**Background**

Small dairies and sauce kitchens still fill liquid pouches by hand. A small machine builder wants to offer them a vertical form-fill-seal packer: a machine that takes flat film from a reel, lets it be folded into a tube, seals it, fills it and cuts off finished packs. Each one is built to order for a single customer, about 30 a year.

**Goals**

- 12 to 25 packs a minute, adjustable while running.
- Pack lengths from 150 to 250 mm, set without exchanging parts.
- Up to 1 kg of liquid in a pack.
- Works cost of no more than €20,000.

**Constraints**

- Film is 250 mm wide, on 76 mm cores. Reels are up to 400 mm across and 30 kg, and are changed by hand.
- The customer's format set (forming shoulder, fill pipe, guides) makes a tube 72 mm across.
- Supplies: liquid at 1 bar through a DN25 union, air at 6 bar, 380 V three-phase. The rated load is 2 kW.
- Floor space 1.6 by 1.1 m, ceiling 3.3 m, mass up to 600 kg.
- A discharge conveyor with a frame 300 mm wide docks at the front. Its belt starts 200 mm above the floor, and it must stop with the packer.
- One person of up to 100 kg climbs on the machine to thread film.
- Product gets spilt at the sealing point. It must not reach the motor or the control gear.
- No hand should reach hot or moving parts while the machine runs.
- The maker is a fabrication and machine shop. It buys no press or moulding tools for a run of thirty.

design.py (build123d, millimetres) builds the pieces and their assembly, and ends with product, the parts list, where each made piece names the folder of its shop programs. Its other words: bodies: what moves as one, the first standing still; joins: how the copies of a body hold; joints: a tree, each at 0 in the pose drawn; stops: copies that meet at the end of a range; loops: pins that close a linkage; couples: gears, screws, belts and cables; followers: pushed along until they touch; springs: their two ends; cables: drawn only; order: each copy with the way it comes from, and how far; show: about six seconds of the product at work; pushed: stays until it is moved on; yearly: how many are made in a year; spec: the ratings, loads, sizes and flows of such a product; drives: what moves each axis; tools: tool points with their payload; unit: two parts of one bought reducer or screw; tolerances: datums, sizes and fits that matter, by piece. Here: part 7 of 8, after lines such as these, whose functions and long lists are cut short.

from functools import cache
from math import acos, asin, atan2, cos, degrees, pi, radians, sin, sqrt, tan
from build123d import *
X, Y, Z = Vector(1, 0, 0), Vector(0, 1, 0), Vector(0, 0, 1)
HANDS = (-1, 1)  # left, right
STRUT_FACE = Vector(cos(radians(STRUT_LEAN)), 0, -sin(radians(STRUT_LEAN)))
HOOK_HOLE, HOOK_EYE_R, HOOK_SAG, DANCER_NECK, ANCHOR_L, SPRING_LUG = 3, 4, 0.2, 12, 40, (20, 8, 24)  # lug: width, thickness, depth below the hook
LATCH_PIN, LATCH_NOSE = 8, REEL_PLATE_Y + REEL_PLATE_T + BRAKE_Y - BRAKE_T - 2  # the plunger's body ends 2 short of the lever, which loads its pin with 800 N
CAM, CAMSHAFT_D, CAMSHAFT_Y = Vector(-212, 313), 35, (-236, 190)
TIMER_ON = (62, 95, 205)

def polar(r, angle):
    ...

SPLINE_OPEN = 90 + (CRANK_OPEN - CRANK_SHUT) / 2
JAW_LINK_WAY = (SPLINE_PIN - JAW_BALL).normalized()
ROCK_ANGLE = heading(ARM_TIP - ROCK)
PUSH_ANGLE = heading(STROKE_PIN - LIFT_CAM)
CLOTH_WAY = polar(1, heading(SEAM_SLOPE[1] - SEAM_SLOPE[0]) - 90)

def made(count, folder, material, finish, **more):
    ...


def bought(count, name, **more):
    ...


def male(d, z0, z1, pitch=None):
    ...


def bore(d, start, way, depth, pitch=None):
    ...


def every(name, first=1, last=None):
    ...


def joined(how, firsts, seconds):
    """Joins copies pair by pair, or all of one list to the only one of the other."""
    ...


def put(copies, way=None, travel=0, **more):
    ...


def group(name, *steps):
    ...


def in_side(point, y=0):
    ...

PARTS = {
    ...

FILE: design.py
    "Slide washer": bought(4, "ISO7089 M8"),
    "Slide bolt": bought(4, "ISO4017 M8x20"),
    "Belt": bought(1, "wide V-belt 22x8", finish="black rubber", material="rubber CR"),
    "Deck": made(1, "deck", "mild steel S235", "white paint"),
    "Deck rim": made(2, "deck_rim", "mild steel S235", "white paint"),
    "Deck rib": made(4, "deck_rib", "mild steel S235", "white paint"),
    "Deck bridge": made(1, "deck_bridge", "mild steel S235", "white paint"),
    "Deck bush": bought(1, "push-in cable bush 38, bore 33", finish="white plastic", material="PA6"),
    "Ring seat": made(1, "ring_seat", "mild steel S235", "blackened steel"),
    "Seat screw": bought(5, "ISO4762 M6x16"),
    "Mast shoe": made(2, "mast_shoe", "cast iron", "white paint"),
    "Shoe bolt": bought(8, "ISO4017 M12x25", finish="zinc steel"),
    "Junction box": bought(1, "junction box with terminals, 76x70x52", finish="white paint", material="aluminium A380", grams=260),
    "Deck screw": bought(8, "ISO10642 M6x12", finish="white paint"),
    "Left mast tube": made(1, "left_mast_tube", "stainless steel 304", "stainless steel"),
    "Right mast tube": made(1, "right_mast_tube", "stainless steel 304", "stainless steel"),
    "Shoe cap": made(4, "shoe_cap", "aluminium 6061-T6", "white paint"),
    "Clamp screw": bought(32, "ISO4762 M6x25", finish="zinc steel"),
    "Lower crossbar": made(1, "lower_crossbar", "aluminium 6061-T6", "white paint"),
    "Stay": made(2, "stay", "mild steel S235", "white paint"),
    "Strut saddle": made(2, "strut_saddle", "mild steel S235", "white paint"),
    "Stay screw": bought(6, "ISO4026 M6x6", finish="zinc steel"),
    "Former slide": made(1, "former_slide", "aluminium 6061-T6", "white paint"),
    "Former rib": made(1, "former_rib", "aluminium 6061-T6", "white paint"),
    "Former clamp": bought(1, "indexable ball-handle clamping screw M8x22", finish="blackened steel", material="stainless steel 304", threads=[male(8, 0, -22)]),
    "Former shelf": made(1, "former_shelf", "aluminium 6061-T6", "white paint"),
    "Crossbar cap": made(4, "crossbar_cap", "aluminium 6061-T6", "white paint"),
    "Strut": made(2, "strut", "stainless steel 304", "stainless steel"),
    "Strut cap": made(2, "strut_cap", "stainless steel 304", "stainless steel"),
    "Strut screw": bought(4, "ISO4026 M8x10", finish="zinc steel"),
    "Strut U-bolt": bought(
        2, "U-bolt DIN 3570 40 M6", finish="stainless steel", material="stainless steel 304",
        threads=[dict(male(6, 0, 0), **{'from': [h * 23, 0, 36], 'to': [h * 23, 0, 14]}) for h in HANDS]
    ),
    "Nut M6": bought(11, "ISO4032 M6", finish="zinc steel"),
    "Cross tie": made(2, "cross_tie", "stainless steel 304", "stainless steel"),
    "Left cross clamp": made(2, "left_cross_clamp", "stainless steel 304", "stainless steel"),
    "Right cross clamp": made(2, "right_cross_clamp", "stainless steel 304", "stainless steel"),
    "Cross clamp screw": bought(4, "ISO4026 M4x6"),
    "Tie collar": made(4, "tie_collar", "stainless steel 304", "stainless steel"),
    "Collar screw": bought(8, "ISO4762 M5x10", finish="zinc steel"),
    "Upper crossbar": made(1, "upper_crossbar", "aluminium 6061-T6", "white paint"),
    "Valve plate": made(1, "valve_plate", "stainless steel 304", "stainless steel"),
    "Valve plate screw": bought(2, "ISO4762 M5x25 A2"),
    "Filling valve": bought(1, "air-operated diaphragm valve DN25, normally shut", finish="stainless steel", material="stainless steel 316", grams=1700),
    "Spout": made(1, "spout", "stainless steel 316", "stainless steel"),
    "Valve screw": bought(2, "ISO4762 M5x16 A2"),
    "Strut head screw": bought(2, "ISO4762 M8x40", finish="zinc steel"),
    "Web guide rod": made(2, "web_guide_rod", "stainless steel 304", "stainless steel"),
    "Mast plug": made(2, "mast_plug", "aluminium 6061-T6", "white paint"),
    "Mast cap": made(2, "mast_cap", "aluminium 6061-T6", "white paint"),
    "Mast cap screw": bought(4, "ISO4762 M6x20", finish="zinc steel"),
    "Cap ear": made(2, "cap_ear", "aluminium 6061-T6", "white paint"),
    "Ear pad": made(2, "ear_pad", "acetal (POM)", "black plastic"),
    "Ear screw": bought(4, "ISO10642 M4x16"),
    "Top plate": made(2, "top_plate", "mild steel S235", "white paint"),
    "Top lug": made(2, "top_lug", "mild steel S235", "white paint"),
    "Top rod": made(2, "top_rod", "mild steel S235", "white paint"),
    "Top brace": made(2, "top_brace", "mild steel S235", "white paint"),
    "Mast saddle": made(2, "mast_saddle", "mild steel S235", "white paint"),
    "Mast U-bolt": bought(
        2, "U-bolt DIN 3570 48 M6", finish="stainless steel", material="stainless steel 304",
        threads=[dict(male(6, 0, 0), **{'from': [h * 27, 0, 40], 'to': [h * 27, 0, 18]}) for h in HANDS]
    ),
    "Top bar": made(1, "top_bar", "mild steel S235", "white paint"),
    "Top bar screw": bought(4, "ISO7380 M5x20", finish="zinc steel"),
    "Throttle": bought(1, "in-line air throttle, 10 hose", finish="black plastic", material="PA6", grams=8),
    "Web sensor": bought(3, "diffuse light sensor for the web, range 500, 24 V", finish="black plastic", material="PA6", grams=12),
    "Sensor screw": bought(6, "ISO7380 M3x8"),
    "Top axle": made(2, "top_axle", "stainless steel 304", "stainless steel"),
    "Top roller": made(2, "top_roller", "aluminium 6061-T6", "black anodised aluminium"),
    "Top roller bearing outer ring": bought(4, "BEARING 6801"),
    "Top roller bearing inner ring": bought(4, "BEARING 6801"),
    "Top spacer": made(4, "top_spacer", "aluminium 6061-T6", "aluminium"),
    "Top axle screw": bought(3, "ISO4762 M6x25", finish="zinc steel"),
    "Tommy screw": bought(1, "tommy screw M6x25", finish="stainless steel", material="stainless steel 304", threads=[male(6, 0, -25)]),
    "Idler axle": made(3, "idler_axle", "stainless steel 304", "stainless steel"),
    "Idler": made(3, "idler", "aluminium 6061-T6", "aluminium"),
    "Idler bearing outer ring": bought(5, "sealed ball bearing 6202-2RS C3, 15x35x11", finish="steel", material="bearing steel 100Cr6", grams=30),
    "Idler bearing inner ring": bought(5, "sealed ball bearing 6202-2RS C3, 15x35x11", finish="steel", material="bearing steel 100Cr6", grams=15),
    "Idler spacer": made(4, "idler_spacer", "aluminium 6061-T6", "aluminium"),
    "Hold-back sleeve": bought(1, "rubber roller sleeve 40x46x270", finish="black rubber", material="rubber NBR"),
    "Freewheel outer ring": bought(1, "sealed one-way ball bearing CSK 15, 15x35x11", finish="steel", material="bearing steel 100Cr6", grams=40),
    "Freewheel inner ring": bought(1, "sealed one-way ball bearing CSK 15, 15x35x11", finish="steel", material="bearing steel 100Cr6", grams=20),
    "Dancer axle": made(1, "dancer_axle", "stainless steel 304", "stainless steel"),
    "Dancer tube": made(1, "dancer_tube", "mild steel S235", "zinc steel"),
    "Dancer spring": made(2, "dancer_spring", "spring steel", "blackened steel"),
    "Spring lug": made(2, "spring_lug", "mild steel S235", "white paint"),
    "Spring anchor": bought(2, "tension spring anchor with cross hole, M6x40", finish="zinc steel", material="steel C45", threads=[male(6, -8, HOOK_EYE_R - ANCHOR_L)]),
    "Dancer spacer": made(2, "dancer_spacer", "aluminium 6061-T6", "aluminium"),
    "Left dancer arm": made(1, "left_dancer_arm", "mild steel S235", "zinc steel"),
    "Right dancer arm": made(1, "right_dancer_arm", "mild steel S235", "zinc steel"),
    "Dancer bush": bought(2, "flanged bronze bush 15x19x16", finish="bronze", material="sintered bronze"),
    "Axle screw": bought(6, "ISO4762 M8x20", finish="zinc steel"),
    "Reel axle": made(1, "reel_axle", "steel C45", "steel"),
    "Reel sleeve": made(1, "reel_sleeve", "aluminium 6061-T6", "aluminium"),
    "Reel bearing outer ring": bought(2, "BEARING 6204"),
    "Reel bearing inner ring": bought(2, "BEARING 6204"),
    "Reel spacer": made(1, "reel_spacer", "aluminium 6061-T6", "aluminium"),
    "Reel disc": made(2, "reel_disc", "aluminium 5052-H32", "dark grey paint"),
    "Reel drum": made(2, "reel_drum", "mild steel S235", "blackened steel"),
    "Drum screw": bought(2, "ISO4026 M8x30"),
    "Disc screw": bought(6, "ISO10642 M4x10"),
    "Core spike": bought(6, "set screw with cone point and locking patch, ISO 4027 M6x25", finish="blackened steel", material="alloy steel 42CrMo4", threads=[male(6, 0, -22.5)]),
    "Reel knob": made(2, "reel_knob", "free-cutting steel 11SMnPb30", "blackened steel"),
    "Reel stud": bought(2, "ISO4026 M10x35"),
    "Brake lever": made(1, "brake_lever", "stainless steel 304", "stainless steel"),
    "Brake pad": made(1, "brake_pad", "phenolic laminate", "brown plastic"),
    "Ball stud": bought(1, "ISO4026 M6x40"),
    "Ball knob": bought(1, "ball knob DIN 319 25, M6", finish="black plastic", material="bakelite", threads=[bore(6, (0, 0, -11), Z, 16)]),
    "Brake spring": made(1, "brake_spring", "spring steel", "blackened steel"),
    "Brake bush": bought(1, "bronze bush 10x16x25", finish="bronze", material="sintered bronze"),
    "Brake pivot": bought(1, "shoulder screw ISO 7379 10x25 M8", finish="blackened steel", material="alloy steel 42CrMo4", threads=[male(8, 0, -13)]),
    "Brake pivot nut": bought(1, "ISO4035 M8"),
    "Brake spring seat": made(1, "brake_spring_seat", "mild steel S235", "zinc steel"),
    "Spring guide pin": bought(1, "ISO2338 12x45"),
    "Spring seat screw": bought(2, "ISO7380 M6x20", finish="white paint"),
    "Stop pin": bought(4, "ISO2338 8x24"),
    "Latch body": bought(1, "indexing plunger M16x1.5 with rest position, hardened pin 8", finish="blackened steel", material="steel C45", threads=[male(16, 0, -LATCH_NOSE, 1.5)]),
    "Latch pin": bought(1, "indexing plunger M16x1.5 with rest position, hardened pin 8", finish="black plastic", material="steel C45"),
    "Access panel": made(2, "access_panel", "steel DC01", "white paint"),
    "Operator panel": made(1, "operator_panel", "steel DC01", "white paint"),
    "Temperature controller": bought(5, "temperature controller 48x48, Pt100, 230 V 3 A, front IP65", finish="black plastic", material="PC-ABS", grams=120),
    "Controller clip": bought(5, "mounting clip for a 48x48 instrument", finish="black plastic", material="PA6"),
    "Panel button": bought(3, "push button M22, one changeover contact, 24 V", finish="black plastic", material="PA6", grams=35, threads=[male(22, -2, -30, 1.5)]),
    "Fill switch": bought(1, "selector switch M22, two positions, 24 V", finish="black plastic", material="PA6", grams=40, threads=[male(22, -2, -30, 1.5)]),
    "Speed knob": bought(1, "potentiometer M22, 10k", finish="black plastic", material="PA6", grams=35, threads=[male(22, -2, -30, 1.5)]),
    "Dose knob": bought(1, "potentiometer M22, 100k", finish="black plastic", material="PA6", grams=35, threads=[male(22, -2, -30, 1.5)]),
    "Panel screw": bought(30, "ISO7380 M5x10", finish="white paint"),
    "Rear panel": made(1, "rear_panel", "steel DC01", "white paint"),
    "Cover buffer": bought(2, "FOOT 10x3"),
    "Drive cover": made(1, "drive_cover", "steel DC01", "white paint"),
    "Cover rib": made(2, "cover_rib", "mild steel S235", "white paint"),
    "Cover hinge socket": bought(2, "weld-on hinge 16x90, socket half", finish="white paint", material="mild steel S235"),
    "Catch pad": made(2, "catch_pad", "mild steel S235", "white paint"),
    "Catch stop": bought(2, "ISO2338 3x10"),
    "Crank hole plug": bought(1, "snap-in blanking plug 22", finish="black plastic", material="PA6"),
    "Catch hook": made(2, "catch_hook", "stainless steel 304", "stainless steel"),
    "Catch pivot": bought(2, "shoulder screw ISO 7379 6x4 M5", finish="stainless steel", material="stainless steel 304", threads=[male(5, 0, -9.5)]),
    "Catch washer": bought(4, "DIN137 M6"),
    "Mains plug": bought(1, "plug IEC 60309, 400 V 16 A, three phases, neutral and earth", finish="black rubber", material="PA6", grams=170),
    "Conveyor coupler": bought(1, "coupler IEC 60309, 400 V 16 A, three phases, neutral and earth", finish="black rubber", material="PA6", grams=200),
}

BODIES = {
    "frame": ["Sill-1"],
    "camshaft": [
        "Camshaft-1", *every("Timing cam"), "Knife cam-1", *every("Timing cam screw"), *every("Cam key"), "Lift cam-1", "Jaw cam-1", *every("Grub screw M8", 1, 2),
        *every("Cam bearing insert"), *every("Cam bearing screw"), "Chain wheel key-1", "Chain wheel-1", "Wheel screw-1", "Strap bearing inner ring-1",
        *every("End washer", 1, 3), *every("End screw", 1, 3),
    ],
    "seam switch": ["Switch plunger-1"],
    "fill switch": ["Switch plunger-2"],
    "knife switch": ["Switch plunger-3"],
    "countershaft": [
        "Counter bearing insert-1", "Countershaft-1", "Counter bearing screw-1", "Clutch key-1", "Slip clutch-1", "Hub screw-1", "Gearbox key-1",
        "Worm wheel-1",
    ],
    "jaw lever": ["Jaw lever-1", "Lever hub-1", *every("Lever bush", 1, 2), "Roller stud-1", "Thin nut-1", "Jaw link ball-1", "Jaw link bolt-1"],
    "cam roller": ["Cam roller-1"],
    "jaw link": ["Jaw link-1", *every("Jaw link nut"), *every("Jaw link end")],
    "spline": ["Spline shaft-1", "Spline lever-1", "Spline pin-1", "Jaw link washer-1", "Jaw link ball-2", "Jaw link bolt-2"],
    "carriage": [
        "Carriage plate-1", *every("Guide sleeve"), *every("Rod post"), *every("Lift lug"), *every("Guide bush"), *every("Rod bush", 1, 4), "Spline ring-1",
        *every("Spline ring screw"), "Jaw terminals-1", "Apron-1", *every("Mounting screw", 1, 4), "Trailing gland-1", "Earth lug-5", "Earth lug screw-5",
        *every("Link pin", 7, 8),
    ],
    "jaw crank": ["Double crank-1", "Spline nut-1", *every("Crank screw"), "Link pin-1", "Link pin-3"],
    "front jaw": [
        "Front yoke-1", *every("Jaw insulator", 1, 2), *every("Jaw bar", 1, 2), *every("Jaw heater", 1, 2), *every("Heater screw", 1, 2), "Earth lug-1",
        "Earth lug screw-1", "Front lead tube-1", "Guard bush-1", "Lead grip-1", "Feeler-1", "Nut M6-1", *every("Front jaw screw"), *every("Jaw rod"), *every("Front rod screw"),
        "Rear yoke-1", "Link lug-2", *every("Rear rod screw"), "Link pin-4",
    ],
    "rear jaw": [
        "Jaw holder-1", *every("Holder bush", 1, 2), *every("Jaw insulator", 3, 4), *every("Jaw bar", 3, 4), *every("Jaw heater", 3, 4), *every("Heater screw", 3, 4),
        "Earth lug-2", "Earth lug screw-2", "Rear lead tube-1", *every("Lead grip", 2, 3), "Jaw sensor-1", "Jaw sensor nut-1", *every("Rear jaw screw"), *every("Jaw spring"),
        *every("Nut M8", 1, 2), *every("Jaw bolt"), "Knife cylinder-1", *every("Knife spacer"), *every("Knife cylinder screw"),
    ],
    "knife": ["Knife ram-1", "Knife bar-1", "Knife-1", *every("Knife screw")],
    "crosshead": ["Crosshead-1", "Link lug-1", *every("Rod bush", 5, 6), "Link pin-2"],
    "front toggle": ["Toggle link-1", *every("Link bush", 1, 2)],
    "rear toggle": ["Toggle link-2", *every("Link bush", 3, 4)],
    "rock shaft": ["Rock tube-1", "Stroke arm-1", "Stroke lug-1", *every("Lift arm"), *every("Lever bush", 3, 4), *every("Link pin", 5, 6)],
    "push rod": ["Lift strap-1", "Strap bearing outer ring-1", "Push rod-1", *every("Push rod nut"), "Push rod end-1", *every("End washer", 4, 6), *every("End screw", 4, 6)],
    "stroke stud": ["Stroke stud-1", "Push rod ball-1", "Stroke bolt-1", "Stroke washer-1", *every("Stud nut", 2, 3)],
    "stroke screw": ["Stroke screw-1", "Stroke screw nut-1"],
    "left lift link": ["Lift link-1", *every("Link bush", 5, 6)],
    "right lift link": ["Lift link-2", *every("Link bush", 7, 8)],
    "seam heater": ["Seam ram-1", "Seam heater-1", "Seam guide-1", "Sunk screw M6-3", "Seam cartridge-1", "Grub screw M4-1", "Earth lug-4", "Earth lug screw-4"],
    "left door": ["Cheek door-1", *every("Door hinge socket", 1, 2), "Door gasket-1"],
    "right door": ["Cheek door-2", *every("Door hinge socket", 3, 4), "Door gasket-2"],
    "door screw 1": ["Door screw-1"],
    "door screw 2": ["Door screw-2"],
    "door screw 3": ["Door screw-3"],
    "door screw 4": ["Door screw-4"],
    "door screw 5": ["Door screw-5"],
    "door screw 6": ["Door screw-6"],
    "worm": ["Worm shaft-1", "Worm key-1", "Worm pulley-1", "Wheel screw-2"],
    "motor": ["Motor rotor-1", "Motor key-1", "Variator-1", "Hub screw-2"],
    "top roller": ["Top roller-1", *every("Top roller bearing outer ring", 1, 2)],
    "turning roller": ["Top roller-2", *every("Top roller bearing outer ring", 3, 4)],
    "idler": ["Idler-1", *every("Idler bearing outer ring", 1, 2)],
    "hold-back": ["Idler-2", "Hold-back sleeve-1", "Freewheel outer ring-1", "Idler bearing outer ring-3"],
    "dancer": [
        "Dancer axle-1", *every("Idler bearing inner ring", 4, 5), *every("Dancer spacer"), "Left dancer arm-1", "Right dancer arm-1",
        "Dancer tube-1", *every("Sunk screw M6", 4, 5), *every("Dancer bush"),
    ],
    "dancer roller": ["Idler-3", *every("Idler bearing outer ring", 4, 5)],
    "reel": ["Reel sleeve-1", *every("Reel bearing outer ring"), *every("Reel disc"), *every("Reel drum"), *every("Drum screw"), *every("Disc screw"), *every("Core spike")],
    "reel brake": ["Brake lever-1", "Brake pad-1", "Ball stud-1", "Ball knob-1", "Brake pivot-1", "Brake pivot nut-1"],
    "brake latch": ["Latch pin-1"],
    "drive cover": [
        "Drive cover-1", *every("Cover rib"), *every("Cover hinge socket"), *every("Catch pad"), *every("Catch stop"), "Crank hole plug-1",
        *every("Catch pivot"), *every("Catch washer"),
    ],
    "lower catch": ["Catch hook-1"],
    "upper catch": ["Catch hook-2"],
}

# Bought bushes, keys, studs and inner rings are drawn at nominal size; their interference lies in their own tolerances
# Screws and pins in moving parts are fitted with thread locker, which is not listed
JOINS = [
    *joined("weld", ["Cross channel-1", "Cross channel-1", "Cross channel-2", "Cross channel-2"], ["Sill-1", "Sill-2", "Sill-1", "Sill-2"]),
    *joined("weld", every("Wing channel"), every("Sill")),
    *joined("weld", ["Side bar-1", "Side bar-1", "Side bar-2", "Side bar-2"], ["Cross channel-1", "Cross channel-2", "Cross channel-1", "Cross channel-2"]),
    *joined("weld", every("Side bar"), every("Wing channel")),
    *joined("weld", every("Outrigger channel"), ["Cross channel-2"]),
    *joined("weld", ["Outrigger channel-1", "Outrigger channel-3"], ["Outrigger channel-2", "Outrigger channel-4"]),
    *joined("weld", ["Tread plate-1", "Tread plate-1", "Tread plate-2", "Tread plate-2"], ["Cross channel-1", "Cross channel-2", "Cross channel-1", "Cross channel-2"]),
    *joined("weld", every("Tread plate"), every("Side bar")),
    *joined("weld", every("Foot plate", 3, 6), ["Sill-1", "Sill-2", "Sill-1", "Sill-2"]),
    *joined("weld", ["Foot plate-1", "Foot plate-1", "Foot plate-2", "Foot plate-2"], every("Outrigger channel")),
    *joined("weld", every("Foot plate", 7, 8), every("Wing channel")),
    *joined("weld", every("Foot boss"), every("Foot plate")),
    ["Left bearing wall-1", "Sill-1", "weld"],
    ["Right bearing wall-1", "Sill-2", "weld"],
    ["Floor sheet-1", "Left bearing wall-1", "weld"],
    ["Floor sheet-1", "Right bearing wall-1", "weld"],
    ["Lower shelf-1", "Left bearing wall-1", "weld"],
    ["Lower shelf-1", "Right bearing wall-1", "weld"],
    ["Upper shelf-1", "Left bearing wall-1", "weld"],
    ["Upper shelf-1", "Right bearing wall-1", "weld"],
    *joined("weld", every("Panel bar"), ["Left bearing wall-1"]),
    *joined("weld", every("Panel bar"), ["Right bearing wall-1"]),
    *joined("weld", every("Cabinet boss", 1, 2), ["Left bearing wall-1"]),
    *joined("weld", every("Cabinet boss", 3, 4), ["Right bearing wall-1"]),
    *joined("glue", every("Foot pad"), every("Foot")),
    *joined("glue", every("Buffer", 1, 2), ["Lower shelf-1"]),
    *joined("glue", every("Buffer", 3, 4), ["Upper shelf-1"]),
    ["Spline bush-1", "Lower shelf-1", "press"],
    ["Strap bearing inner ring-1", "Lift cam-1", "press"],
    ["Strap bearing outer ring-1", "Lift strap-1", "press"],
    *joined("press", every("Cam key"), ["Camshaft-1"]),
    ["Chain wheel key-1", "Camshaft-1", "press"],
    ["Lever hub-1", "Jaw lever-1", "weld"],
    *joined("press", every("Lever bush", 1, 2), ["Lever hub-1"]),
    *joined("weld", every("Guide sleeve"), ["Carriage plate-1"]),
    *joined("weld", every("Rod post"), ["Carriage plate-1"]),
    *joined("weld", every("Lift lug"), ["Carriage plate-1"]),
    *joined("press", every("Guide bush"), ["Guide sleeve-1", "Guide sleeve-2", "Guide sleeve-1", "Guide sleeve-2"]),
    *joined("press", every("Rod bush", 1, 4), every("Rod post")),
    ["Front lead tube-1", "Front yoke-1", "weld"],
    ["Rear lead tube-1", "Jaw holder-1", "weld"],
    *joined("press", ["Guard bush-1", "Lead grip-1"], ["Front lead tube-1"]),
    *joined("press", every("Lead grip", 2, 3), ["Rear lead tube-1"]),
    *joined("press", every("Holder bush", 1, 2), ["Jaw holder-1"]),
    ["Link lug-1", "Crosshead-1", "weld"],
    *joined("press", every("Rod bush", 5, 6), ["Crosshead-1"]),
    ["Link lug-2", "Rear yoke-1", "weld"],
    *joined("press", every("Link bush", 1, 2), ["Toggle link-1"]),
    *joined("press", every("Link bush", 3, 4), ["Toggle link-2"]),
    ["Spline bush-2", "Spline cap-1", "press"],
    ["Spline pin-1", "Spline lever-1", "press"],
    ["Cable bush-1", "Upper shelf-1", "press"],
    ["Stroke lug-1", "Stroke arm-1", "weld"],
    ["Stroke arm-1", "Rock tube-1", "weld"],
    *joined("weld", every("Lift arm"), ["Rock tube-1"]),
    *joined("press", every("Lever bush", 3, 4), ["Rock tube-1"]),
    *joined("press", every("Link bush", 5, 6), ["Lift link-1"]),
    *joined("press", every("Link bush", 7, 8), ["Lift link-2"]),
    *joined("press", every("Standoff"), ["Control plate-1"]),
    ["Motor breaker-1", "Rail-1", "snap"],
    *joined("snap", every("Contactor"), ["Rail-1"]),
    ["Heater breaker-1", "Rail-1", "snap"],
    ["Supply breaker-1", "Rail-1", "snap"],
    *joined("snap", ["Safety relay-1", "Logic module-1", "Power supply-1"], ["Rail-2"]),
    ["Cable entry-1", "Control plate-1", "press"],
    *joined("clamp", every("Controller clip"), every("Temperature controller")),
    ["Terminal strip-1", "Rail-3", "snap"],
    ["Conveyor contactor-1", "Rail-3", "snap"],
    ["Left wall-1", "Rear wall-1", "weld"],
    ["Right wall-1", "Rear wall-1", "weld"],
    *joined("weld", every("Weld nut", 1, 8), ["Left wall-1"]),
    *joined("weld", every("Weld nut", 9, 24), ["Right wall-1"]),
    *joined("weld", every("Weld nut", 25, 26), ["Right wall-1"]),
    *joined("weld", every("Weld nut", 27, 32), ["Rear wall-1"]),
    *joined("weld", every("Weld nut", 39, 40), ["Left wall-1"]),
    *joined("weld", every("Weld nut", 41, 42), ["Right wall-1"]),
    *joined("press", every("Lead bush", 1, 2), ["Right wall-1"]),
    ["Top rail-1", "Left wall-1", "weld"],
    ["Top rail-2", "Right wall-1", "weld"],
    ["Left reel plate-1", "Rear wall-1", "weld"],
    ["Right reel plate-1", "Rear wall-1", "weld"],
    *joined("weld", every("Catch keeper"), ["Left wall-1"]),
    *joined("weld", every("Cover hinge pin"), ["Left wall-1"]),
    ["Left recess wall-1", "Front wall-1", "weld"],
    ["Right recess wall-1", "Front wall-1", "weld"],
    *joined("weld", every("Apron collar"), ["Front wall-1"]),
    *joined("weld", every("Cheek floor"), ["Front wall-1"]),
    ["Cheek floor-1", "Left recess wall-1", "weld"],
    ["Cheek floor-2", "Right recess wall-1", "weld"],
    *joined("weld", every("Cheek shelf"), ["Front wall-1"]),
    ["Cheek shelf-1", "Left recess wall-1", "weld"],
    ["Cheek shelf-2", "Right recess wall-1", "weld"],
    ["Cheek roof-1", "Front wall-1", "weld"],
    ["Cheek roof-1", "Left recess wall-1", "weld"],
    ["Cheek roof-1", "Right recess wall-1", "weld"],
    ["Seam sleeve-1", "Cheek roof-1", "weld"],
    *joined("weld", ["Sleeve block-1"], ["Cheek roof-1", "Right recess wall-1"]),
    ["Fascia-1", "Front wall-1", "weld"],
    ["Fascia-1", "Cheek roof-1", "weld"],
    *joined("weld", ["Fascia-1"], every("Cheek floor")),
    ["Fascia-1", "Left recess wall-1", "weld"],
    ["Fascia-1", "Right recess wall-1", "weld"],
    *joined("weld", every("Weld nut", 33, 38), ["Fascia-1"]),
    *joined("weld", every("Plate seat"), ["Fascia-1"]),
    ["Dock pad-1", "Front wall-1", "weld"],
    ["Gland pad-1", "Front wall-1", "weld"],
    ["Dock key-1", "Dock pad-1", "weld"],
    *joined("weld", every("Door hinge pin"), ["Fascia-1"]),
    *joined("press", every("Front dowel"), ["Front wall-1"]),
    ["Guard side-1", "Seam guard-1", "weld"],
    *joined("press", every("Holder bush", 3, 4), ["Seam block-1"]),
    ["Guard bush-2", "Seam guard-1", "press"],
    ["Guard top-1", "Seam guard-1", "weld"],
    ["Guard top-1", "Guard side-1", "weld"],
    ["Seam limit pin-1", "Seam post-1", "press"],
    *joined("press", every("Plate dowel"), every("Plate seat")),
    *joined("press", every("Cable bush", 2, 3), ["Left wall-1"]),
    ["Cable bush-4", "Front wall-1", "press"],
    ["Lead bush-3", "Right recess wall-1", "press"],
    ["Lead bush-4", "Left bearing wall-1", "press"],
    *joined("weld", every("Door hinge socket", 1, 2), ["Cheek door-1"]),
    ["Door gasket-1", "Cheek door-1", "glue"],
    *joined("weld", every("Door hinge socket", 3, 4), ["Cheek door-2"]),
    ["Door gasket-2", "Cheek door-2", "glue"],
    ["Clutch key-1", "Countershaft-1", "press"],
    ["Gearbox key-1", "Countershaft-1", "press"],
    *joined("weld", every("Stand spacer"), ["Stand plate-1"]),
    ["Gearbox shelf-1", "Stand plate-1", "weld"],
    *joined("weld", every("Stand gusset", 1, 2), ["Stand plate-1"]),
    *joined("weld", every("Stand gusset", 1, 2), ["Gearbox shelf-1"]),
    ["Jack lug-1", "Stand plate-1", "weld"],
    ["Worm key-1", "Worm shaft-1", "press"],
    ["Motor bed-1", "Motor slide-1", "weld"],
    ["Stand gusset-3", "Motor slide-1", "weld"],
    ["Stand gusset-3", "Motor bed-1", "weld"],
    ["Motor key-1", "Motor rotor-1", "press"],
    *joined("weld", every("Deck rim"), ["Deck-1"]),
    *joined("weld", every("Deck rib"), ["Deck-1"]),
    ["Deck bridge-1", "Deck-1", "weld"],
    ["Deck bush-1", "Deck-1", "press"],
    *joined("clamp", every("Shoe cap", 1, 2), ["Left mast tube-1"]),
    *joined("clamp", every("Shoe cap", 3, 4), ["Right mast tube-1"]),
    ["Strut saddle-1", "Stay-1", "weld"],
    ["Strut saddle-2", "Stay-2", "weld"],
    ["Former rib-1", "Former slide-1", "weld"],
    ["Crossbar cap-1", "Left mast tube-1", "clamp"],
    ["Crossbar cap-2", "Right mast tube-1", "clamp"],
    *joined("weld", every("Strut cap"), every("Strut")),
    ["Spout-1", "Filling valve-1", "weld"],
    ["Crossbar cap-3", "Left mast tube-1", "clamp"],
    ["Crossbar cap-4", "Right mast tube-1", "clamp"],
    ["Mast cap-1", "Left mast tube-1", "clamp"],
    ["Mast cap-2", "Right mast tube-1", "clamp"],
    ["Top lug-1", "Top plate-1", "weld"],
    ["Top rod-1", "Top plate-1", "weld"],
    ["Top brace-1", "Top plate-1", "weld"],
    ["Mast saddle-1", "Top brace-1", "weld"],
    ["Top lug-2", "Top plate-2", "weld"],
    ["Top rod-2", "Top plate-2", "weld"],
    ["Top brace-2", "Top plate-2", "weld"],
    ["Mast saddle-2", "Top brace-2", "weld"],
    *joined("press", every("Top roller bearing outer ring"), ["Top roller-1", "Top roller-1", "Top roller-2", "Top roller-2"]),
    *joined("press", every("Top roller bearing inner ring"), ["Top axle-1", "Top axle-1", "Top axle-2", "Top axle-2"]),
    *joined("press", [*every("Idler bearing outer ring", 1, 3), "Freewheel outer ring-1"], ["Idler-1", "Idler-1", "Idler-2", "Idler-2"]),
    *joined("press", [*every("Idler bearing inner ring", 1, 3), "Freewheel inner ring-1"], ["Idler axle-1", "Idler axle-1", "Idler axle-2", "Idler axle-2"]),
    ["Hold-back sleeve-1", "Idler-2", "glue"],
    *joined("press", every("Idler bearing outer ring", 4, 5), ["Idler-3"]),
    *joined("press", every("Idler bearing inner ring", 4, 5), ["Dancer axle-1"]),
    *joined("weld", ["Left dancer arm-1", "Right dancer arm-1"], ["Dancer tube-1"]),
    *joined("press", every("Dancer bush"), ["Dancer tube-1"]),
    *joined("weld", every("Spring lug"), ["Left reel plate-1", "Right reel plate-1"]),
    *joined("press", every("Reel bearing outer ring"), ["Reel sleeve-1"]),
    *joined("press", every("Reel bearing inner ring"), ["Reel axle-1"]),
    ["Reel spacer-1", "Reel axle-1", "press"],
    ["Brake pad-1", "Brake lever-1", "glue"],
    ["Brake bush-1", "Left reel plate-1", "press"],
    ["Spring guide pin-1", "Brake spring seat-1", "press"],
    *joined("press", every("Stop pin"), ["Left reel plate-1"]),
    *joined("glue", every("Cover buffer"), ["Left wall-1"]),
    *joined("weld", every("Cover rib"), ["Drive cover-1"]),
    *joined("weld", every("Cover hinge socket"), ["Drive cover-1"]),
    *joined("weld", every("Catch pad"), ["Drive cover-1"]),
    *joined("press", every("Catch stop"), every("Catch pad")),
    ["Crank hole plug-1", "Drive cover-1", "snap"],
]

PUSH_WAY = Vector(in_side(polar(1, PUSH_ANGLE)))
ORDER = [
    put(["Sill-1"]),
    put(["Sill-2"], Z, 10),
    put(every("Cross channel"), Z, 70),
    put(every("Wing channel"), Z, 70),
    put(every("Side bar"), Z, 70),
    put(["Outrigger channel-1"], X, 30),
    put(["Outrigger channel-2"], X, 430),
    put(["Outrigger channel-3"], X, 30),
    put(["Outrigger channel-4"], X, 430),
    put(every("Tread plate"), Z, 10),
    put(every("Foot plate"), -Z, 10),
    put(every("Foot boss"), -Z, 10),
    put(["Left bearing wall-1"], Z, 10),
    put(["Right bearing wall-1"], Z, 10),
    put(["Floor sheet-1"], Z, 960),
    put(["Lower shelf-1"], Z, 690),
    put(["Upper shelf-1"], Z, 220),
    put(every("Panel bar"), -X, 110),
    put(every("Cabinet boss", 1, 2), -Y, 10),
    put(every("Cabinet boss", 3, 4), Y, 10),
    put(every("Foot"), -Z, 50),
    put(every("Foot pad"), -Z, 10),
    put(every("Buffer"), X, 60),
    put(["Spline bush-1"], Z, 490),
    group(
        "camshaft unit",
        put(["Camshaft-1"]),
        put(["Timing cam-1"], -Y, 230),
        put(["Timing cam-2"], -Y, 200),
        put(["Knife cam-1"], -Y, 170),
        *[put([screw], in_side(polar(1, 90 - on)), 80) for screw, on in zip(every("Timing cam screw"), TIMER_ON)],
        put(every("Cam key"), X, 10),
        put(["Lift cam-1"], -Y, 140),
        put(["Jaw cam-1"], Y, 140),
        put(every("Grub screw M8", 1, 2), X, 100),
        group(
            "strap unit",
            put(["Lift strap-1"]),
            put(["Strap bearing inner ring-1", "Strap bearing outer ring-1"], -Y, 30),
        ),
        put(["@strap unit"], -Y, 130),
        put(every("End washer", 1, 6), -Y, 110),
        put(every("End screw", 1, 6), -Y, 120),
        put(["Cam bearing housing-1", "Cam bearing insert-1"], -Y, 100),
        put(["Cam bearing housing-2", "Cam bearing insert-2"], Y, 50),
        put(every("Cam bearing screw"), X, 30),
    ),
    put(["@camshaft unit"], X, 370, turn={"at": in_side(CAM), "axis": list(Y), "angle": 90}),
    put(["Nut M12-1", "Nut M12-5"], -X, 30),
    put(["Nut M12-2", "Nut M12-6"], -X, 30),
    put(["Nut M12-3", "Nut M12-7"], X, 30),
    put(["Nut M12-4", "Nut M12-8"], X, 30),
    put(every("Cam bearing bolt", 1, 4), -Y, 50),
    put(every("Cam bearing bolt", 5, 8), Y, 50),
    put(["Slot sheet-1"], -Y, 10),
    put(every("Splash screw", 1, 4), -Y, 20),
    put(["Lead bush-4"], Y, 20),
    put(["Chain wheel key-1"], X, 10),
    put(["Chain wheel-1"], -Y, 40),
    put(["Wheel screw-1"], X, 100),
    *[put(list(pair), path=[[0, 0, 80], [50, 0, 0]]) for pair in zip(every("Cam switch"), every("Switch plunger"))],
    put(every("Bulkhead nut", 1, 3), path=[[0, 0, 20], [50, 0, 0]]),
    put(["Counter bearing housing-1", "Counter bearing insert-1"], Y, 410),
    put(every("Counter bearing bolt"), Y, 420),
    group(
        "jaw lever unit",
        put(["Jaw lever-1"]),
        put(["Lever hub-1"], Y, 60),
        put(["Lever bush-1"], -Y, 40),
        put(["Lever bush-2"], Y, 40),
        put(["Roller stud-1", "Cam roller-1"], Y, 30),
        put(["Thin nut-1"], -Y, 20),
        put(["Jaw stud-1"], Y, 100),
        put(["End washer-7"], -Y, 10),
        put(["End screw-7"], -Y, 30),
    ),
    put(["@jaw lever unit"], path=[[0, -40, 0], [-190, 0, 0]]),
    put(["Stud nut-1"], Y, 30),
    group(
        "carriage unit",
        put(["Carriage plate-1"]),
        put(every("Guide sleeve"), Z, 110),
        put(every("Rod post"), -Z, 10),
        put(every("Lift lug"), Z, 10),
        put(every("Guide bush", 1, 2), -Z, 40),
        put(every("Guide bush", 3, 4), Z, 40),
        put(every("Rod bush", 1, 2), X, 30),
        put(every("Rod bush", 3, 4), path=[[30, 0, 0], [0, 50, 0]]),
        put(["Jaw terminals-1"], Z, 10),
        put(every("Mounting screw", 3, 4), Z, 40),
        put(["Trailing gland-1"], Z, 20),
        put(["Earth lug-5"], Z, 10),
        put(["Earth lug screw-5"], Z, 20),
        put(["Spline ring-1", "Spline nut-1"], Z, 30),
        put(every("Spline ring screw"), Z, 50),
        put(["Double crank-1"], -Z, 40),
        put(every("Crank screw"), -Z, 40),
        group(
            "jaws",
            put(["Front yoke-1"]),
            put(["Front lead tube-1"], -X, 20),
            put(["Guard bush-1"], path=[[0, 0, -10], [0, -30, 0]]),
            put(["Lead grip-1"], -X, 20),
            group(
                "feeler unit",
                put(["Feeler-1"]),
                put(["Nut M6-1"], X, 20),
            ),
            put(["@feeler unit"], -X, 20),
            put(every("Jaw insulator", 1, 2), -X, 10),
            put(every("Jaw bar", 1, 2), -X, 10),
            put(every("Jaw heater", 1, 2), -Y, 140),
            put(["Heater screw-1"], -Z, 20),
            put(["Heater screw-2"], Z, 20),
            put(["Earth lug-1"], Z, 10),
            put(["Earth lug screw-1"], Z, 20),
            put(every("Front jaw screw"), X, 30),
            put(every("Jaw rod"), -X, 10),
            put(every("Front rod screw"), X, 30),
            group(
                "rear jaw unit",
                put(["Jaw holder-1"]),
                put(["Rear lead tube-1"], -X, 30),
                put(["Lead grip-2"], -X, 20),
                put(["Lead grip-3"], X, 20),
                put(every("Holder bush", 1, 2), X, 30),
                put(every("Jaw insulator", 3, 4), X, 10),
                put(every("Jaw bar", 3, 4), X, 10),
                put(every("Jaw heater", 3, 4), Y, 140),
                put(["Heater screw-3"], -Z, 20),
                put(["Heater screw-4"], Z, 20),
                put(["Earth lug-2"], Z, 10),
                put(["Earth lug screw-2"], Z, 20),
                put(every("Rear jaw screw"), -X, 40),
                put(["Jaw sensor-1"], -X, 30),
                put(["Jaw sensor nut-1"], X, 20),
                put(every("Knife spacer"), -X, 10),
                group(
                    "knife unit",
                    put(["Knife cylinder-1", "Knife ram-1"]),
                    put(["Knife bar-1"], X, 10),
                    put(["Knife-1"], Z, 10),
                    put(every("Knife screw"), Z, 20),
                ),
                put(["@knife unit"], -X, 70),
                put(every("Knife cylinder screw"), -X, 80),
            ),
            put(["@rear jaw unit"], -X, 380),
            put(every("Jaw spring"), -X, 330),
            group(
                "crosshead unit",
                put(["Crosshead-1"]),
                put(["Link lug-1"], -X, 10),
                put(every("Rod bush", 5, 6), X, 30),
            ),
            put(["@crosshead unit"], -X, 250),
            put(["Nut M8-1"], -Z, 20),
            put(["Nut M8-2"], Z, 20),
            put(every("Jaw bolt"), -X, 130),
        ),
        put(["@jaws"], X, 240),
        group(
            "rear yoke weldment",
            put(["Rear yoke-1"]),
            put(["Link lug-2"], X, 10),
        ),
        put(["@rear yoke weldment"], -X, 10),
        put(every("Rear rod screw"), -X, 40),
        group(
            "front toggle unit",
            put(["Toggle link-1"]),
            put(every("Link bush", 1, 2), Z, 20),
        ),
        put(["@front toggle unit"], -Z, 30),
        put(every("Link pin", 1, 2), -Z, 30),
        group(
            "rear toggle unit",
            put(["Toggle link-2"]),
            put(every("Link bush", 3, 4), Z, 20),
        ),
        put(["@rear toggle unit"], -Z, 30),
        put(every("Link pin", 3, 4), -Z, 30),
    ),
    put(["@carriage unit"], X, 10),
    put(every("Guide shaft"), Z, 480),
    put(every("Guide shaft screw"), X, 30),
    put(["Spline lever-1"], path=[[0, 0, 30], [280, 0, 0]]),
    put(["Spline shaft-1"], Z, 490),
    put(["Spline pin-1"], polar(1, SPLINE_OPEN - 90), 50),
    group(
        "spline cap unit",
        put(["Spline cap-1"]),
        put(["Spline bush-2"], -Z, 30),
    ),
    put(["@spline cap unit"], Z, 30),
    put(every("Seat screw", 1, 3), Z, 20),
    put(["Jaw link washer-1"], -X, 80),
    group(
        "jaw link unit",
        put(["Jaw link-1"]),
        put(["Jaw link nut-1"], -JAW_LINK_WAY, 30),
        put(["Jaw link nut-2"], JAW_LINK_WAY, 30),
        put(["Jaw link end-1", "Jaw link ball-1"], -JAW_LINK_WAY, 30),
        put(["Jaw link end-2", "Jaw link ball-2"], JAW_LINK_WAY, 30),
    ),
    put(["@jaw link unit"], path=[[0, 0, 40], [-330, 0, 0]]),
    put(["Jaw link bolt-1"], path=[[0, -40, 0], [-160, 0, 0]]),
    put(["Jaw link bolt-2"], path=[[0, 0, 40], [270, 0, 0]]),
    put(["Air valve-1", "Cable bush-1", "Cable duct-1", "Front plug-1", "Trailing gland-2"], Z, 20),
    put([*every("Air valve screw", 1, 2), *every("Mounting screw", 5, 8)], Z, 60),
    group(
        "push rod unit",
        put(["Push rod-1"]),
        put(["Push rod nut-1"], -PUSH_WAY, 40),
        put(["Push rod nut-2"], PUSH_WAY, 40),
        put(["Push rod end-1", "Push rod ball-1"], PUSH_WAY, 30),
    ),
    put(["@push rod unit"], PUSH_WAY, 680),
    group(
        "rock shaft unit",
        put(["Rock tube-1"]),
        put(["Stroke arm-1"], -Y, 110),
        put(["Stroke lug-1"], X, 10),
        put(["Lift arm-1"], -Y, 30),
        put(["Lift arm-2"], Y, 30),
        put(["Lever bush-3"], -Y, 40),
        put(["Lever bush-4"], Y, 40),
        put(["Stroke stud-1"], Z, 60),
        put(["Stroke screw nut-1"], -Y, 30),
        put(["Stroke screw-1"], in_side(polar(1, ROCK_ANGLE)), 210),
    ),
    put(["@rock shaft unit"], Z, 80),
    put(["Rock axle-1"], -Y, 420),
    put(["End washer-8"], -Y, 10),
    put(["End washer-9"], Y, 10),
    put(["End screw-8"], -Y, 20),
    put(["End screw-9"], Y, 20),
    put(["Stud nut-2"], Z, 60),
    put(["Stroke bolt-1"], Y, 90),
    put(["Stroke washer-1"], Y, 40),
    put(["Stud nut-3"], Y, 40),
    group(
        "left lift link unit",
        put(["Lift link-1"]),
        put(every("Link bush", 5, 6), -Y, 20),
    ),
    put(["@left lift link unit"], path=[[0, 20, 0], [50, 0, 0]]),
    group(
        "right lift link unit",
        put(["Lift link-2"]),
        put(every("Link bush", 7, 8), Y, 20),
    ),
    put(["@right lift link unit"], path=[[0, -20, 0], [50, 0, 0]]),
    put(["Link pin-5", "Link pin-7"], path=[[0, 40, 0], [50, 0, 0]]),
    put(["Link pin-6", "Link pin-8"], path=[[0, -40, 0], [50, 0, 0]]),
    put(["Frame earth lug-1"], path=[[0, -10, 0], [50, 0, 0]]),
    put(["Earth screw-1"], path=[[0, -20, 0], [50, 0, 0]]),
    group(
        "control unit",
        put(["Control plate-1"]),
        put(every("Standoff"), X, 20),
        put(["Cable entry-1"], path=[[0, 0, 20], [-110, 0, 0]]),
        put([*every("Rail"), "Inverter-1"], -X, 150),
        put(every("Nut M4", 1, 8), X, 10),
        put([*every("Rail screw"), *every("Mounting screw", 9, 10)], -X, 120),
        put(["Motor breaker-1", *every("Contactor"), "Heater breaker-1", "Supply breaker-1"], -X, 110),
        put(["Safety relay-1", "Logic module-1", "Power supply-1", "Terminal strip-1", "Conveyor contactor-1"], -X, 110),
        put(["Valve board-1"], -X, 110),
        put(every("Board screw"), -X, 110),
    ),
    put(["@control unit"], -X, 60),
    put(every("Control plate screw"), -X, 120),

    group(
        "cabinet",
        put(["Rear wall-1"]),
        put(["Left wall-1"], -Y, 10),
        put(["Right wall-1"], Y, 10),
        put(["Weld nut-1", "Weld nut-4", "Weld nut-6", "Weld nut-9", "Weld nut-12", "Weld nut-14"], Z, 470),
        put(["Weld nut-2", "Weld nut-5", "Weld nut-7", "Weld nut-10", "Weld nut-13", "Weld nut-15"], Z, 290),
        put(["Weld nut-3", "Weld nut-8", "Weld nut-11", "Weld nut-16"], Z, 110),
        put(["Weld nut-17", "Weld nut-20", "Weld nut-22"], -Y, 490),
        put(["Weld nut-18", "Weld nut-21", "Weld nut-23"], -Y, 490),
        put(["Weld nut-19", "Weld nut-24"], -Y, 490),
        put(every("Weld nut", 25, 26), -Y, 490),
        put(every("Weld nut", 27, 32), X, 10),
        put(["Weld nut-39", "Weld nut-41"], -Z, 60),
        put(["Weld nut-40", "Weld nut-42"], path=[[-20, 0, 0], [0, 0, -330]]),
        put(every("Lead bush", 1, 2), -Y, 490),
        put(every("Top rail"), Z, 20),
        put(["Left reel plate-1"], -X, 10),
        put(["Right reel plate-1"], -X, 10),
        put(every("Spring lug"), Z, 10),
        put(every("Catch keeper"), -Y, 10),
        put(every("Cover hinge pin"), -Y, 10),
        put(["Earth lug-3"], -Z, 1240),
        put(["Earth lug screw-3"], -Z, 1250),
        put(["Wall stiffener-1"], path=[[0, 240, 0], [50, 0, 0]]),
        put(every("Wall screw", 1, 2), -Y, 20),
    ),
    put(["@cabinet"], Z, 920),
    put(every("Cabinet screw", 1, 2), -Y, 30),
    put(every("Cabinet screw", 3, 4), Y, 30),
    group(
        "front",
        put(["Front wall-1"]),
        put(["Apron collar-1"], -X, 10),
        put(["Apron collar-2"], -X, 30),
        put(["Left recess wall-1"], X, 10),
        put(["Right recess wall-1"], X, 10),
        put(every("Cheek floor"), X, 200),
        put(every("Cheek shelf"), X, 200),
        put(["Cheek roof-1"], Z, 10),
        put(["Sleeve block-1"], X, 180),
        put(["Seam sleeve-1"], Z, 20),
        put(["Fascia-1"], X, 200),
        put(every("Weld nut", 33, 35), path=[[-30, 0, 0], [0, -50, 0]]),
        put(every("Weld nut", 36, 38), path=[[-30, 0, 0], [0, 50, 0]]),
        put(every("Plate seat"), X, 10),
        put(["Dock pad-1"], X, 10),
        put(["Gland pad-1"], X, 10),
        put(["Dock key-1"], X, 10),
        put(every("Door hinge pin", 1, 2), -Y, 10),
        put(every("Door hinge pin", 3, 4), Y, 10),
        put(every("Front dowel"), -X, 20),
        put(["Earth lug-6"], -X, 10),
        put(["Earth lug screw-6"], -X, 20),
        put(["Photocell-1"], X, 230),
        put(["Photocell nut-1"], -X, 30),
        put(["Stop button-1"], X, 40),
        put(["Button nut-1"], -X, 200),
        put(every("Gland"), X, 20),
        put(every("Nipple"), X, 20),
        put(every("Union"), X, 20),
        put(every("Thin nut", 2, 5), -X, 20),
        put(every("Bulkhead nut", 4, 5), -X, 20),
        put(every("Air valve", 2, 3), path=[[0, -30, 0], [-80, 0, 0]]),
        put(every("Air valve screw", 3, 6), -Y, 130),
        group(
            "seam sealer",
            put(["Ram plate-1"]),
            put(every("Seam pin"), -Y, 10),
            put(every("Sunk screw M5", 1, 2), Y, 20),
            group(
                "seam block unit",
                put(["Seam block-1"]),
                put(["Holder bush-4"], -Y, 50),
                put(["Holder bush-3"], -Y, 30),
            ),
            put(["@seam block unit"], Y, 10),
            put(every("Sunk screw M6", 1, 2), -Y, 20),
            put(["Seam cylinder-1", "Seam ram-1"], Y, 40),
            put(["Seam heater-1"], -Y, 40),
            put(["Seam guide-1"], Y, 90),
            put(["Sunk screw M6-3"], -Y, 40),
            put(["Seam cartridge-1"], -Z, 80),
            put(["Grub screw M4-1"], X, 60),
            put(["Earth lug-4"], -Z, 10),
            put(["Earth lug screw-4"], -Z, 20),
            put(["Seam anvil-1"], -Y, 10),
            put(every("Sunk screw M5", 3, 4), -Y, 20),
            put(every("Mounting screw", 11, 13), (CLOTH_WAY.X, 0, CLOTH_WAY.Y), 20),
            group(
                "seam guard unit",
                put(["Seam guard-1"]),
                put(["Guard side-1"], Y, 20),
                put(["Guard bush-2"], (-0.2079, -0.9776, -0.0338), 20),
                put(["Guard top-1"], Z, 10),
            ),
            put(["@seam guard unit"], -Z, 10),
            put(every("Guard screw"), -Z, 280),
        ),
        put(["@seam sealer"], X, 130),
        put(["Seam post-1"], Z, 350),
        put(["Seam nut-1"], Z, 50),
        put(["Seam limit pin-1"], X, 30),
        put(["Grub screw M8-3"], X, 90),
        put(["Grub screw M8-4"], path=[[-20, 0, 0], [0, -106, 0], [140, 0, 0]]),
    ),
    put(["Apron-1"], X, 250),
    put(every("Mounting screw", 1, 2), X, 30),
    put(["@front"], X, 410),
    put(every("Front screw"), X, 20),
    put(every("Wall screw", 5, 7), X, 200),
    put(every("Plate dowel"), X, 10),
    group(
        "jaw plate unit",
        put(["Jaw plate-1"]),
        put(["Heat shield-1"], -X, 10),
        put(every("Jaw plate screw", 1, 4), X, 20),
    ),
    put(["@jaw plate unit"], X, 20),
    put(every("Jaw plate screw", 5, 10), X, 20),
    put(["Stop button-2"], Y, 40),
    put(["Button nut-2"], path=[[0, -30, 0], [0, 0, 300]]),
    put(["Start button-1"], Y, 40),
    put(["Button nut-3"], path=[[0, -240, 0], [0, 0, 50]]),
    put(["Main switch-1"], Y, 10),
    put(every("Main switch screw"), Y, 150),
    put(every("Cable bush", 2, 3), -Y, 20),
    put(["Cable bush-4"], path=[[40, 0, 0], [0, -80, 0]]),
    put(["Lead bush-3"], Y, 140),
    put(["Cover switch-1"], -Y, 10),
    put(every("Cover switch screw"), -Y, 30),
    group(
        "left door unit",
        put(["Cheek door-1"]),
        put(every("Door hinge socket", 1, 2), -X, 10),
        put(["Door gasket-1"], Y, 10),
    ),
    put(["@left door unit"], path=[[0, 0, 290], [0, -50, 0]]),
    group(
        "right door unit",
        put(["Cheek door-2"]),
        put(every("Door hinge socket", 3, 4), -X, 10),
        put(["Door gasket-2"], -Y, 10),
    ),
    put(["@right door unit"], path=[[0, 0, 290], [0, 50, 0]]),
    put(every("Door screw", 1, 3), -Y, 20),
    put(every("Door screw", 4, 6), Y, 20),
    put(["Countershaft-1"], -Y, 90),
    put(["Counter bearing screw-1"], path=[[170, 0, 0], [0, -90, 0]]),
    put(["Window sheet-1"], -Y, 50),
    put(every("Splash screw", 5, 8), -Y, 60),
    put(["Clutch key-1"], path=[[20, 0, 0], [0, -50, 0]]),
    put(["Slip clutch-1"], -Y, 230),
    put(["Hub screw-1"], X, 50),
    put(["Chain-1"], in_place="wound"),
    put(["Gearbox key-1"], X, 10),
    group(
        "drive stand",
        put(["Stand plate-1"]),
        put(every("Stand spacer"), Y, 10),
        put(["Gearbox shelf-1"], Z, 10),
        put(every("Stand gusset", 1, 2), -Y, 220),
        put(["Jack lug-1"], -Y, 10),
        put(["Chain slipper-1"], Y, 10),
        put(["Slipper washer-1"], -Y, 10),
        put(["Slipper bolt-1"], -Y, 40),
    ),
    put(["@drive stand"], -Y, 50),
    put(every("Stand bolt"), -Y, 60),
    group(
        "reducer",
        put(["Gearbox-1", "Worm wheel-1", "Worm shaft-1"]),
        put(["Worm key-1"], Y, 20),
        put(["Worm pulley-1"], X, 110),
        put(["Wheel screw-2"], Y, 80),
    ),
    put(["@reducer"], -Y, 150),
    put(every("Gearbox screw"), Z, 210),
    group(
        "motor unit",
        put(["Motor slide-1"]),
        put(["Motor bed-1"], -Y, 10),
        put(["Stand gusset-3"], -Y, 210),
        put(["Jack screw-1"], -Z, 20),
        put(["Nut M12-9"], -Z, 170),
        put(["Nut M12-10"], -Z, 100),
        put(["Motor-1", "Motor rotor-1"], Z, 10),
        put(every("Nut M8", 3, 4), X, 70),
        put(every("Nut M8", 5, 6), -X, 110),
        put(every("Motor bolt"), -Z, 40),
        put(["Motor key-1"], Y, 40),
        put(["Variator-1"], X, 50),
        put(["Hub screw-2"], Y, 80),
    ),
    put(["@motor unit"], -Y, 40),
    put(["Jack sleeve-1"], path=[[0, 0, -80], [50, 0, 0]]),
    put(["Handwheel-1"], path=[[0, 0, -40], [50, 0, 0]]),
    put(["Slide washer-1", "Slide washer-3"], -Y, 10),
    put(["Slide washer-2", "Slide washer-4"], path=[[0, -10, 0], [50, 0, 0]]),
    put(["Slide bolt-1", "Slide bolt-3"], -Y, 30),
    put(["Slide bolt-2", "Slide bolt-4"], path=[[0, -30, 0], [50, 0, 0]]),
    put(["Belt-1"], in_place="wound"),
    group(
        "deck unit",
        put(["Deck-1"]),
        put(["Deck rim-1"], Z, 30),
        put(["Deck rim-2"], Z, 30),
        put(every("Deck rib"), -Z, 20),
        put(["Deck bridge-1"], Z, 20),
        put(["Deck bush-1"], Z, 20),
        put(["Ring seat-1"], X, 160),
        put(every("Seat screw", 4, 5), X, 30),
        put(every("Mast shoe"), Z, 80),
        put(every("Shoe bolt"), -Z, 50),
        put(["Junction box-1"], -Z, 20),
        put(every("Wall screw", 3, 4), -Z, 70),
    ),
    put(["@deck unit"], Z, 130),
    put(every("Deck screw"), Z, 30),
    put(["Left mast tube-1"], Z, 300),
    put(["Right mast tube-1"], Z, 300),
    put(every("Shoe cap"), X, 50),
    put(every("Clamp screw", 1, 16), X, 60),
    group(
        "lower crossbar unit",
        put(["Lower crossbar-1"]),
        group(
            "left stay",
            put(["Stay-1"]),
            put(["Strut saddle-1"], -STRUT_FACE, 20),
        ),
        put(["@left stay"], -X, 50),
        group(
            "right stay",
            put(["Stay-2"]),
            put(["Strut saddle-2"], -STRUT_FACE, 20),
        ),
        put(["@right stay"], -X, 50),
        put(every("Stay screw", 1, 2), -Y, 40),
        put(every("Stay screw", 3, 4), Y, 40),
        group(
            "former weldment",
            put(["Former slide-1"]),
            put(["Former rib-1"], -X, 10),
        ),
        put(["@former weldment"], -X, 100),
        put(["Former clamp-1"], -X, 110),
        put(["Former shelf-1"], Z, 80),
        put(every("Sunk screw M5", 5, 6), Z, 40),
    ),
    put(["@lower crossbar unit"], -X, 30),
    put(every("Crossbar cap", 1, 2), X, 30),
    put(every("Clamp screw", 17, 24), X, 60),
    group(
        "left strut",
        put(["Strut-1"]),
        put(["Strut cap-1"], Z, 10),
    ),
    put(["@left strut"], path=[[27.9, 0, 64.2], [0, 400, 0]]),
    group(
        "right strut",
        put(["Strut-2"]),
        put(["Strut cap-2"], Z, 10),
    ),
    put(["@right strut"], path=[[27.9, 0, 64.2], [0, 70, 0]]),
    put(every("Strut screw", 1, 2), -Y, 30),
    put(every("Strut screw", 3, 4), path=[[0, -20, 0], [50, 0, 0]]),
    put(every("Strut U-bolt", 1, 2), -STRUT_FACE, 220),
    put(["Nut M6-2"], path=[[18.3, 0, -8], [0, -50, 0]]),
    put(["Nut M6-3"], path=[[36.7, 0, -15.9], [0, 350, 0]]),
    put(["Nut M6-4"], path=[[36.7, 0, -15.9], [0, 60, 0]]),
    put(["Nut M6-5"], path=[[18.3, 0, -8], [0, 50, 0]]),
    group(
        "lower tie",
        put(["Cross tie-1"]),
        put(["Left cross clamp-1"], -Y, 120),
        put(["Right cross clamp-1"], Y, 140),
        put(every("Cross clamp screw", 1, 2), (-0.9986, 0, -0.0523), 20),
        put(["Tie collar-1"], -Y, 20),
        put(["Tie collar-2"], Y, 20),
        put(every("Collar screw", 1, 2), X, 40),
    ),
    put(["@lower tie"], Z, 910),
    put(every("Collar screw", 3, 4), X, 20),
    group(
        "upper crossbar unit",
        put(["Upper crossbar-1"]),
        put(["Valve plate-1"], X, 60),
        put(every("Valve plate screw"), -X, 100),
        group(
            "valve",
            put(["Filling valve-1"]),
            put(["Spout-1"], X, 30),
        ),
        put(["@valve"], X, 100),
        put(every("Valve screw"), -Z, 70),
    ),
    put(["@upper crossbar unit"], -X, 260),
    put(every("Crossbar cap", 3, 4), X, 30),
    put(every("Clamp screw", 25, 32), X, 60),
    put(every("Strut head screw"), Z, 70),
    group(
        "upper tie",
        put(["Cross tie-2"]),
        put(["Left cross clamp-2"], -Y, 90),
        put(["Right cross clamp-2"], Y, 100),
        put(every("Cross clamp screw", 3, 4), (-0.9986, 0, -0.0523), 20),
        put(["Tie collar-3"], -Y, 20),
        put(["Tie collar-4"], Y, 20),
        put(every("Collar screw", 5, 6), X, 40),
    ),
    put(["@upper tie"], Z, 420),
    put(every("Collar screw", 7, 8), X, 20),
    put(["Web guide rod-1"], (-0.0523, -0.0227, 0.9984), 730),
    put(["Web guide rod-2"], (-0.0523, 0.0227, 0.9984), 610),
    put(every("Grub screw M4", 2, 3), (0.9986, 0, 0.0523), 50),
    put(every("Mast cap"), Z, 70),
    put(every("Mast cap screw"), X, 50),
    put(every("Mast plug"), Z, 20),
    put(every("Mounting screw", 14, 17), Z, 20),
    put(["Cap ear-1"], path=[[0, 30, 0], [50, 0, 0]]),
    put(["Cap ear-2"], path=[[0, -30, 0], [50, 0, 0]]),
    put(["Ear pad-1"], path=[[0, 20, 0], [100, 0, 0]]),
    put(["Ear pad-2"], path=[[0, -20, 0], [100, 0, 0]]),
    put(["Ear screw-1"], path=[[0, 30, 0], [70, 0, 0]]),
    put(["Ear screw-2"], path=[[0, 30, 0], [50, 0, 0]]),
    put(["Ear screw-3"], path=[[0, -30, 0], [70, 0, 0]]),
    put(["Ear screw-4"], path=[[0, -30, 0], [50, 0, 0]]),
    group(
        "left top bracket",
        put(["Top plate-1"]),
        put(["Top lug-1"], Y, 10),
        put(["Top rod-1"], X, 10),
        put(["Top brace-1"], X, 60),
        put(["Mast saddle-1"], X, 10),
    ),
    put(["@left top bracket"], -X, 30),
    group(
        "right top bracket",
        put(["Top plate-2"]),
        put(["Top lug-2"], -Y, 10),
        put(["Top rod-2"], X, 10),
        put(["Top brace-2"], X, 60),
        put(["Mast saddle-2"], X, 10),
    ),
    put(["@right top bracket"], -X, 30),
    put(["Stay screw-5"], -Y, 40),
    put(["Stay screw-6"], Y, 40),
    put(every("Mast U-bolt"), X, 70),
    put(every("Nut M6", 6, 9), -X, 20),
    put(["Top bar-1"], Z, 50),
    put(every("Top bar screw", 1, 2), -Y, 40),
    put(every("Top bar screw", 3, 4), Y, 40),
    put(["Throttle-1"], path=[[0, 0, 20], [0, 360, 0]]),
    put(every("Web sensor"), (-0.866, 0.5, 0), 20),
    put(every("Sensor screw"), (-0.866, 0.5, 0), 30),
    group(
        "top roller unit",
        put(["Top axle-1"]),
        put(["Top roller-1"], -Y, 310),
        put(["Top roller bearing outer ring-1", "Top roller bearing inner ring-1"], -Y, 50),
        put(["Top roller bearing outer ring-2", "Top roller bearing inner ring-2"], Y, 50),
        put(["Top spacer-1"], -Y, 50),
        put(["Top spacer-2"], Y, 50),
    ),
    put(["@top roller unit"], -X, 40),
    put(["Top axle screw-1"], Y, 30),
    put(["Tommy screw-1"], -Y, 30),
    group(
        "turning roller unit",
        put(["Top axle-2"]),
        put(["Top roller-2"], -Y, 310),
        put(["Top roller bearing outer ring-3", "Top roller bearing inner ring-3"], -Y, 50),
        put(["Top roller bearing outer ring-4", "Top roller bearing inner ring-4"], Y, 50),
        put(["Top spacer-3"], -Y, 40),
        put(["Top spacer-4"], Y, 40),
    ),
    put(["@turning roller unit"], path=[[0, 0, 40], [-40, 0, 0]]),
    put(["Top axle screw-2"], -Y, 60),
    put(["Top axle screw-3"], Y, 60),
    group(
        "reel unit",
        put(["Reel axle-1"]),
        put(["Reel sleeve-1"], -Y, 320),
        put(["Reel bearing outer ring-1", "Reel bearing inner ring-1"], -Y, 30),
        put(["Reel bearing outer ring-2", "Reel bearing inner ring-2"], Y, 30),
        put(["Reel spacer-1"], -Y, 20),
        put(["Reel stud-1"], -Y, 30),
        put(["Reel stud-2"], Y, 30),
        group(
            "fixed disc",
            put(["Reel disc-1"]),
            put(["Reel drum-1"], -Y, 10),
            put(every("Disc screw", 1, 3), Y, 20),
            put(every("Core spike", 1, 3), -Y, 30),
        ),
        put(["@fixed disc"], -Y, 60),
        group(
            "removable disc",
            put(["Reel disc-2"]),
            put(["Reel drum-2"], Y, 10),
            put(every("Disc screw", 4, 6), -Y, 20),
            put(every("Core spike", 4, 6), Y, 30),
        ),
        put(["@removable disc"], Y, 60),
        put(every("Drum screw"), X, 50),
    ),
    put(["@reel unit"], path=[[0, 0, 11], [-80, 0, 20], [-300, 0, 0]]),
    put(["Reel knob-1"], -Y, 20),
    put(["Reel knob-2"], Y, 20),
    put(["Brake bush-1"], -Y, 30),
    group(
        "brake unit",
        put(["Brake lever-1"]),
        put(["Brake pad-1"], -Z, 10),
        put(["Brake spring-1"], Z, 130),
    ),
    put(["@brake unit"], path=[[-10, 0, 3], [-10, 0, 20], [-220, 0, 0]]),
    put(["Ball stud-1"], -Y, 20),
    put(["Ball knob-1"], -Y, 20),
    put(["Brake pivot nut-1"], Z, 40),
    put(["Brake pivot-1"], -Y, 40),
    group(
        "idler unit",
        put(["Idler axle-1"]),
        put(["Idler-1"], -Y, 280),
        put(["Idler bearing outer ring-1", "Idler bearing inner ring-1"], -Y, 50),
        put(["Idler bearing outer ring-2", "Idler bearing inner ring-2"], Y, 50),
        put(["Idler spacer-1"], -Y, 40),
        put(["Idler spacer-2"], Y, 40),
    ),
    put(["@idler unit"], Z, 30),
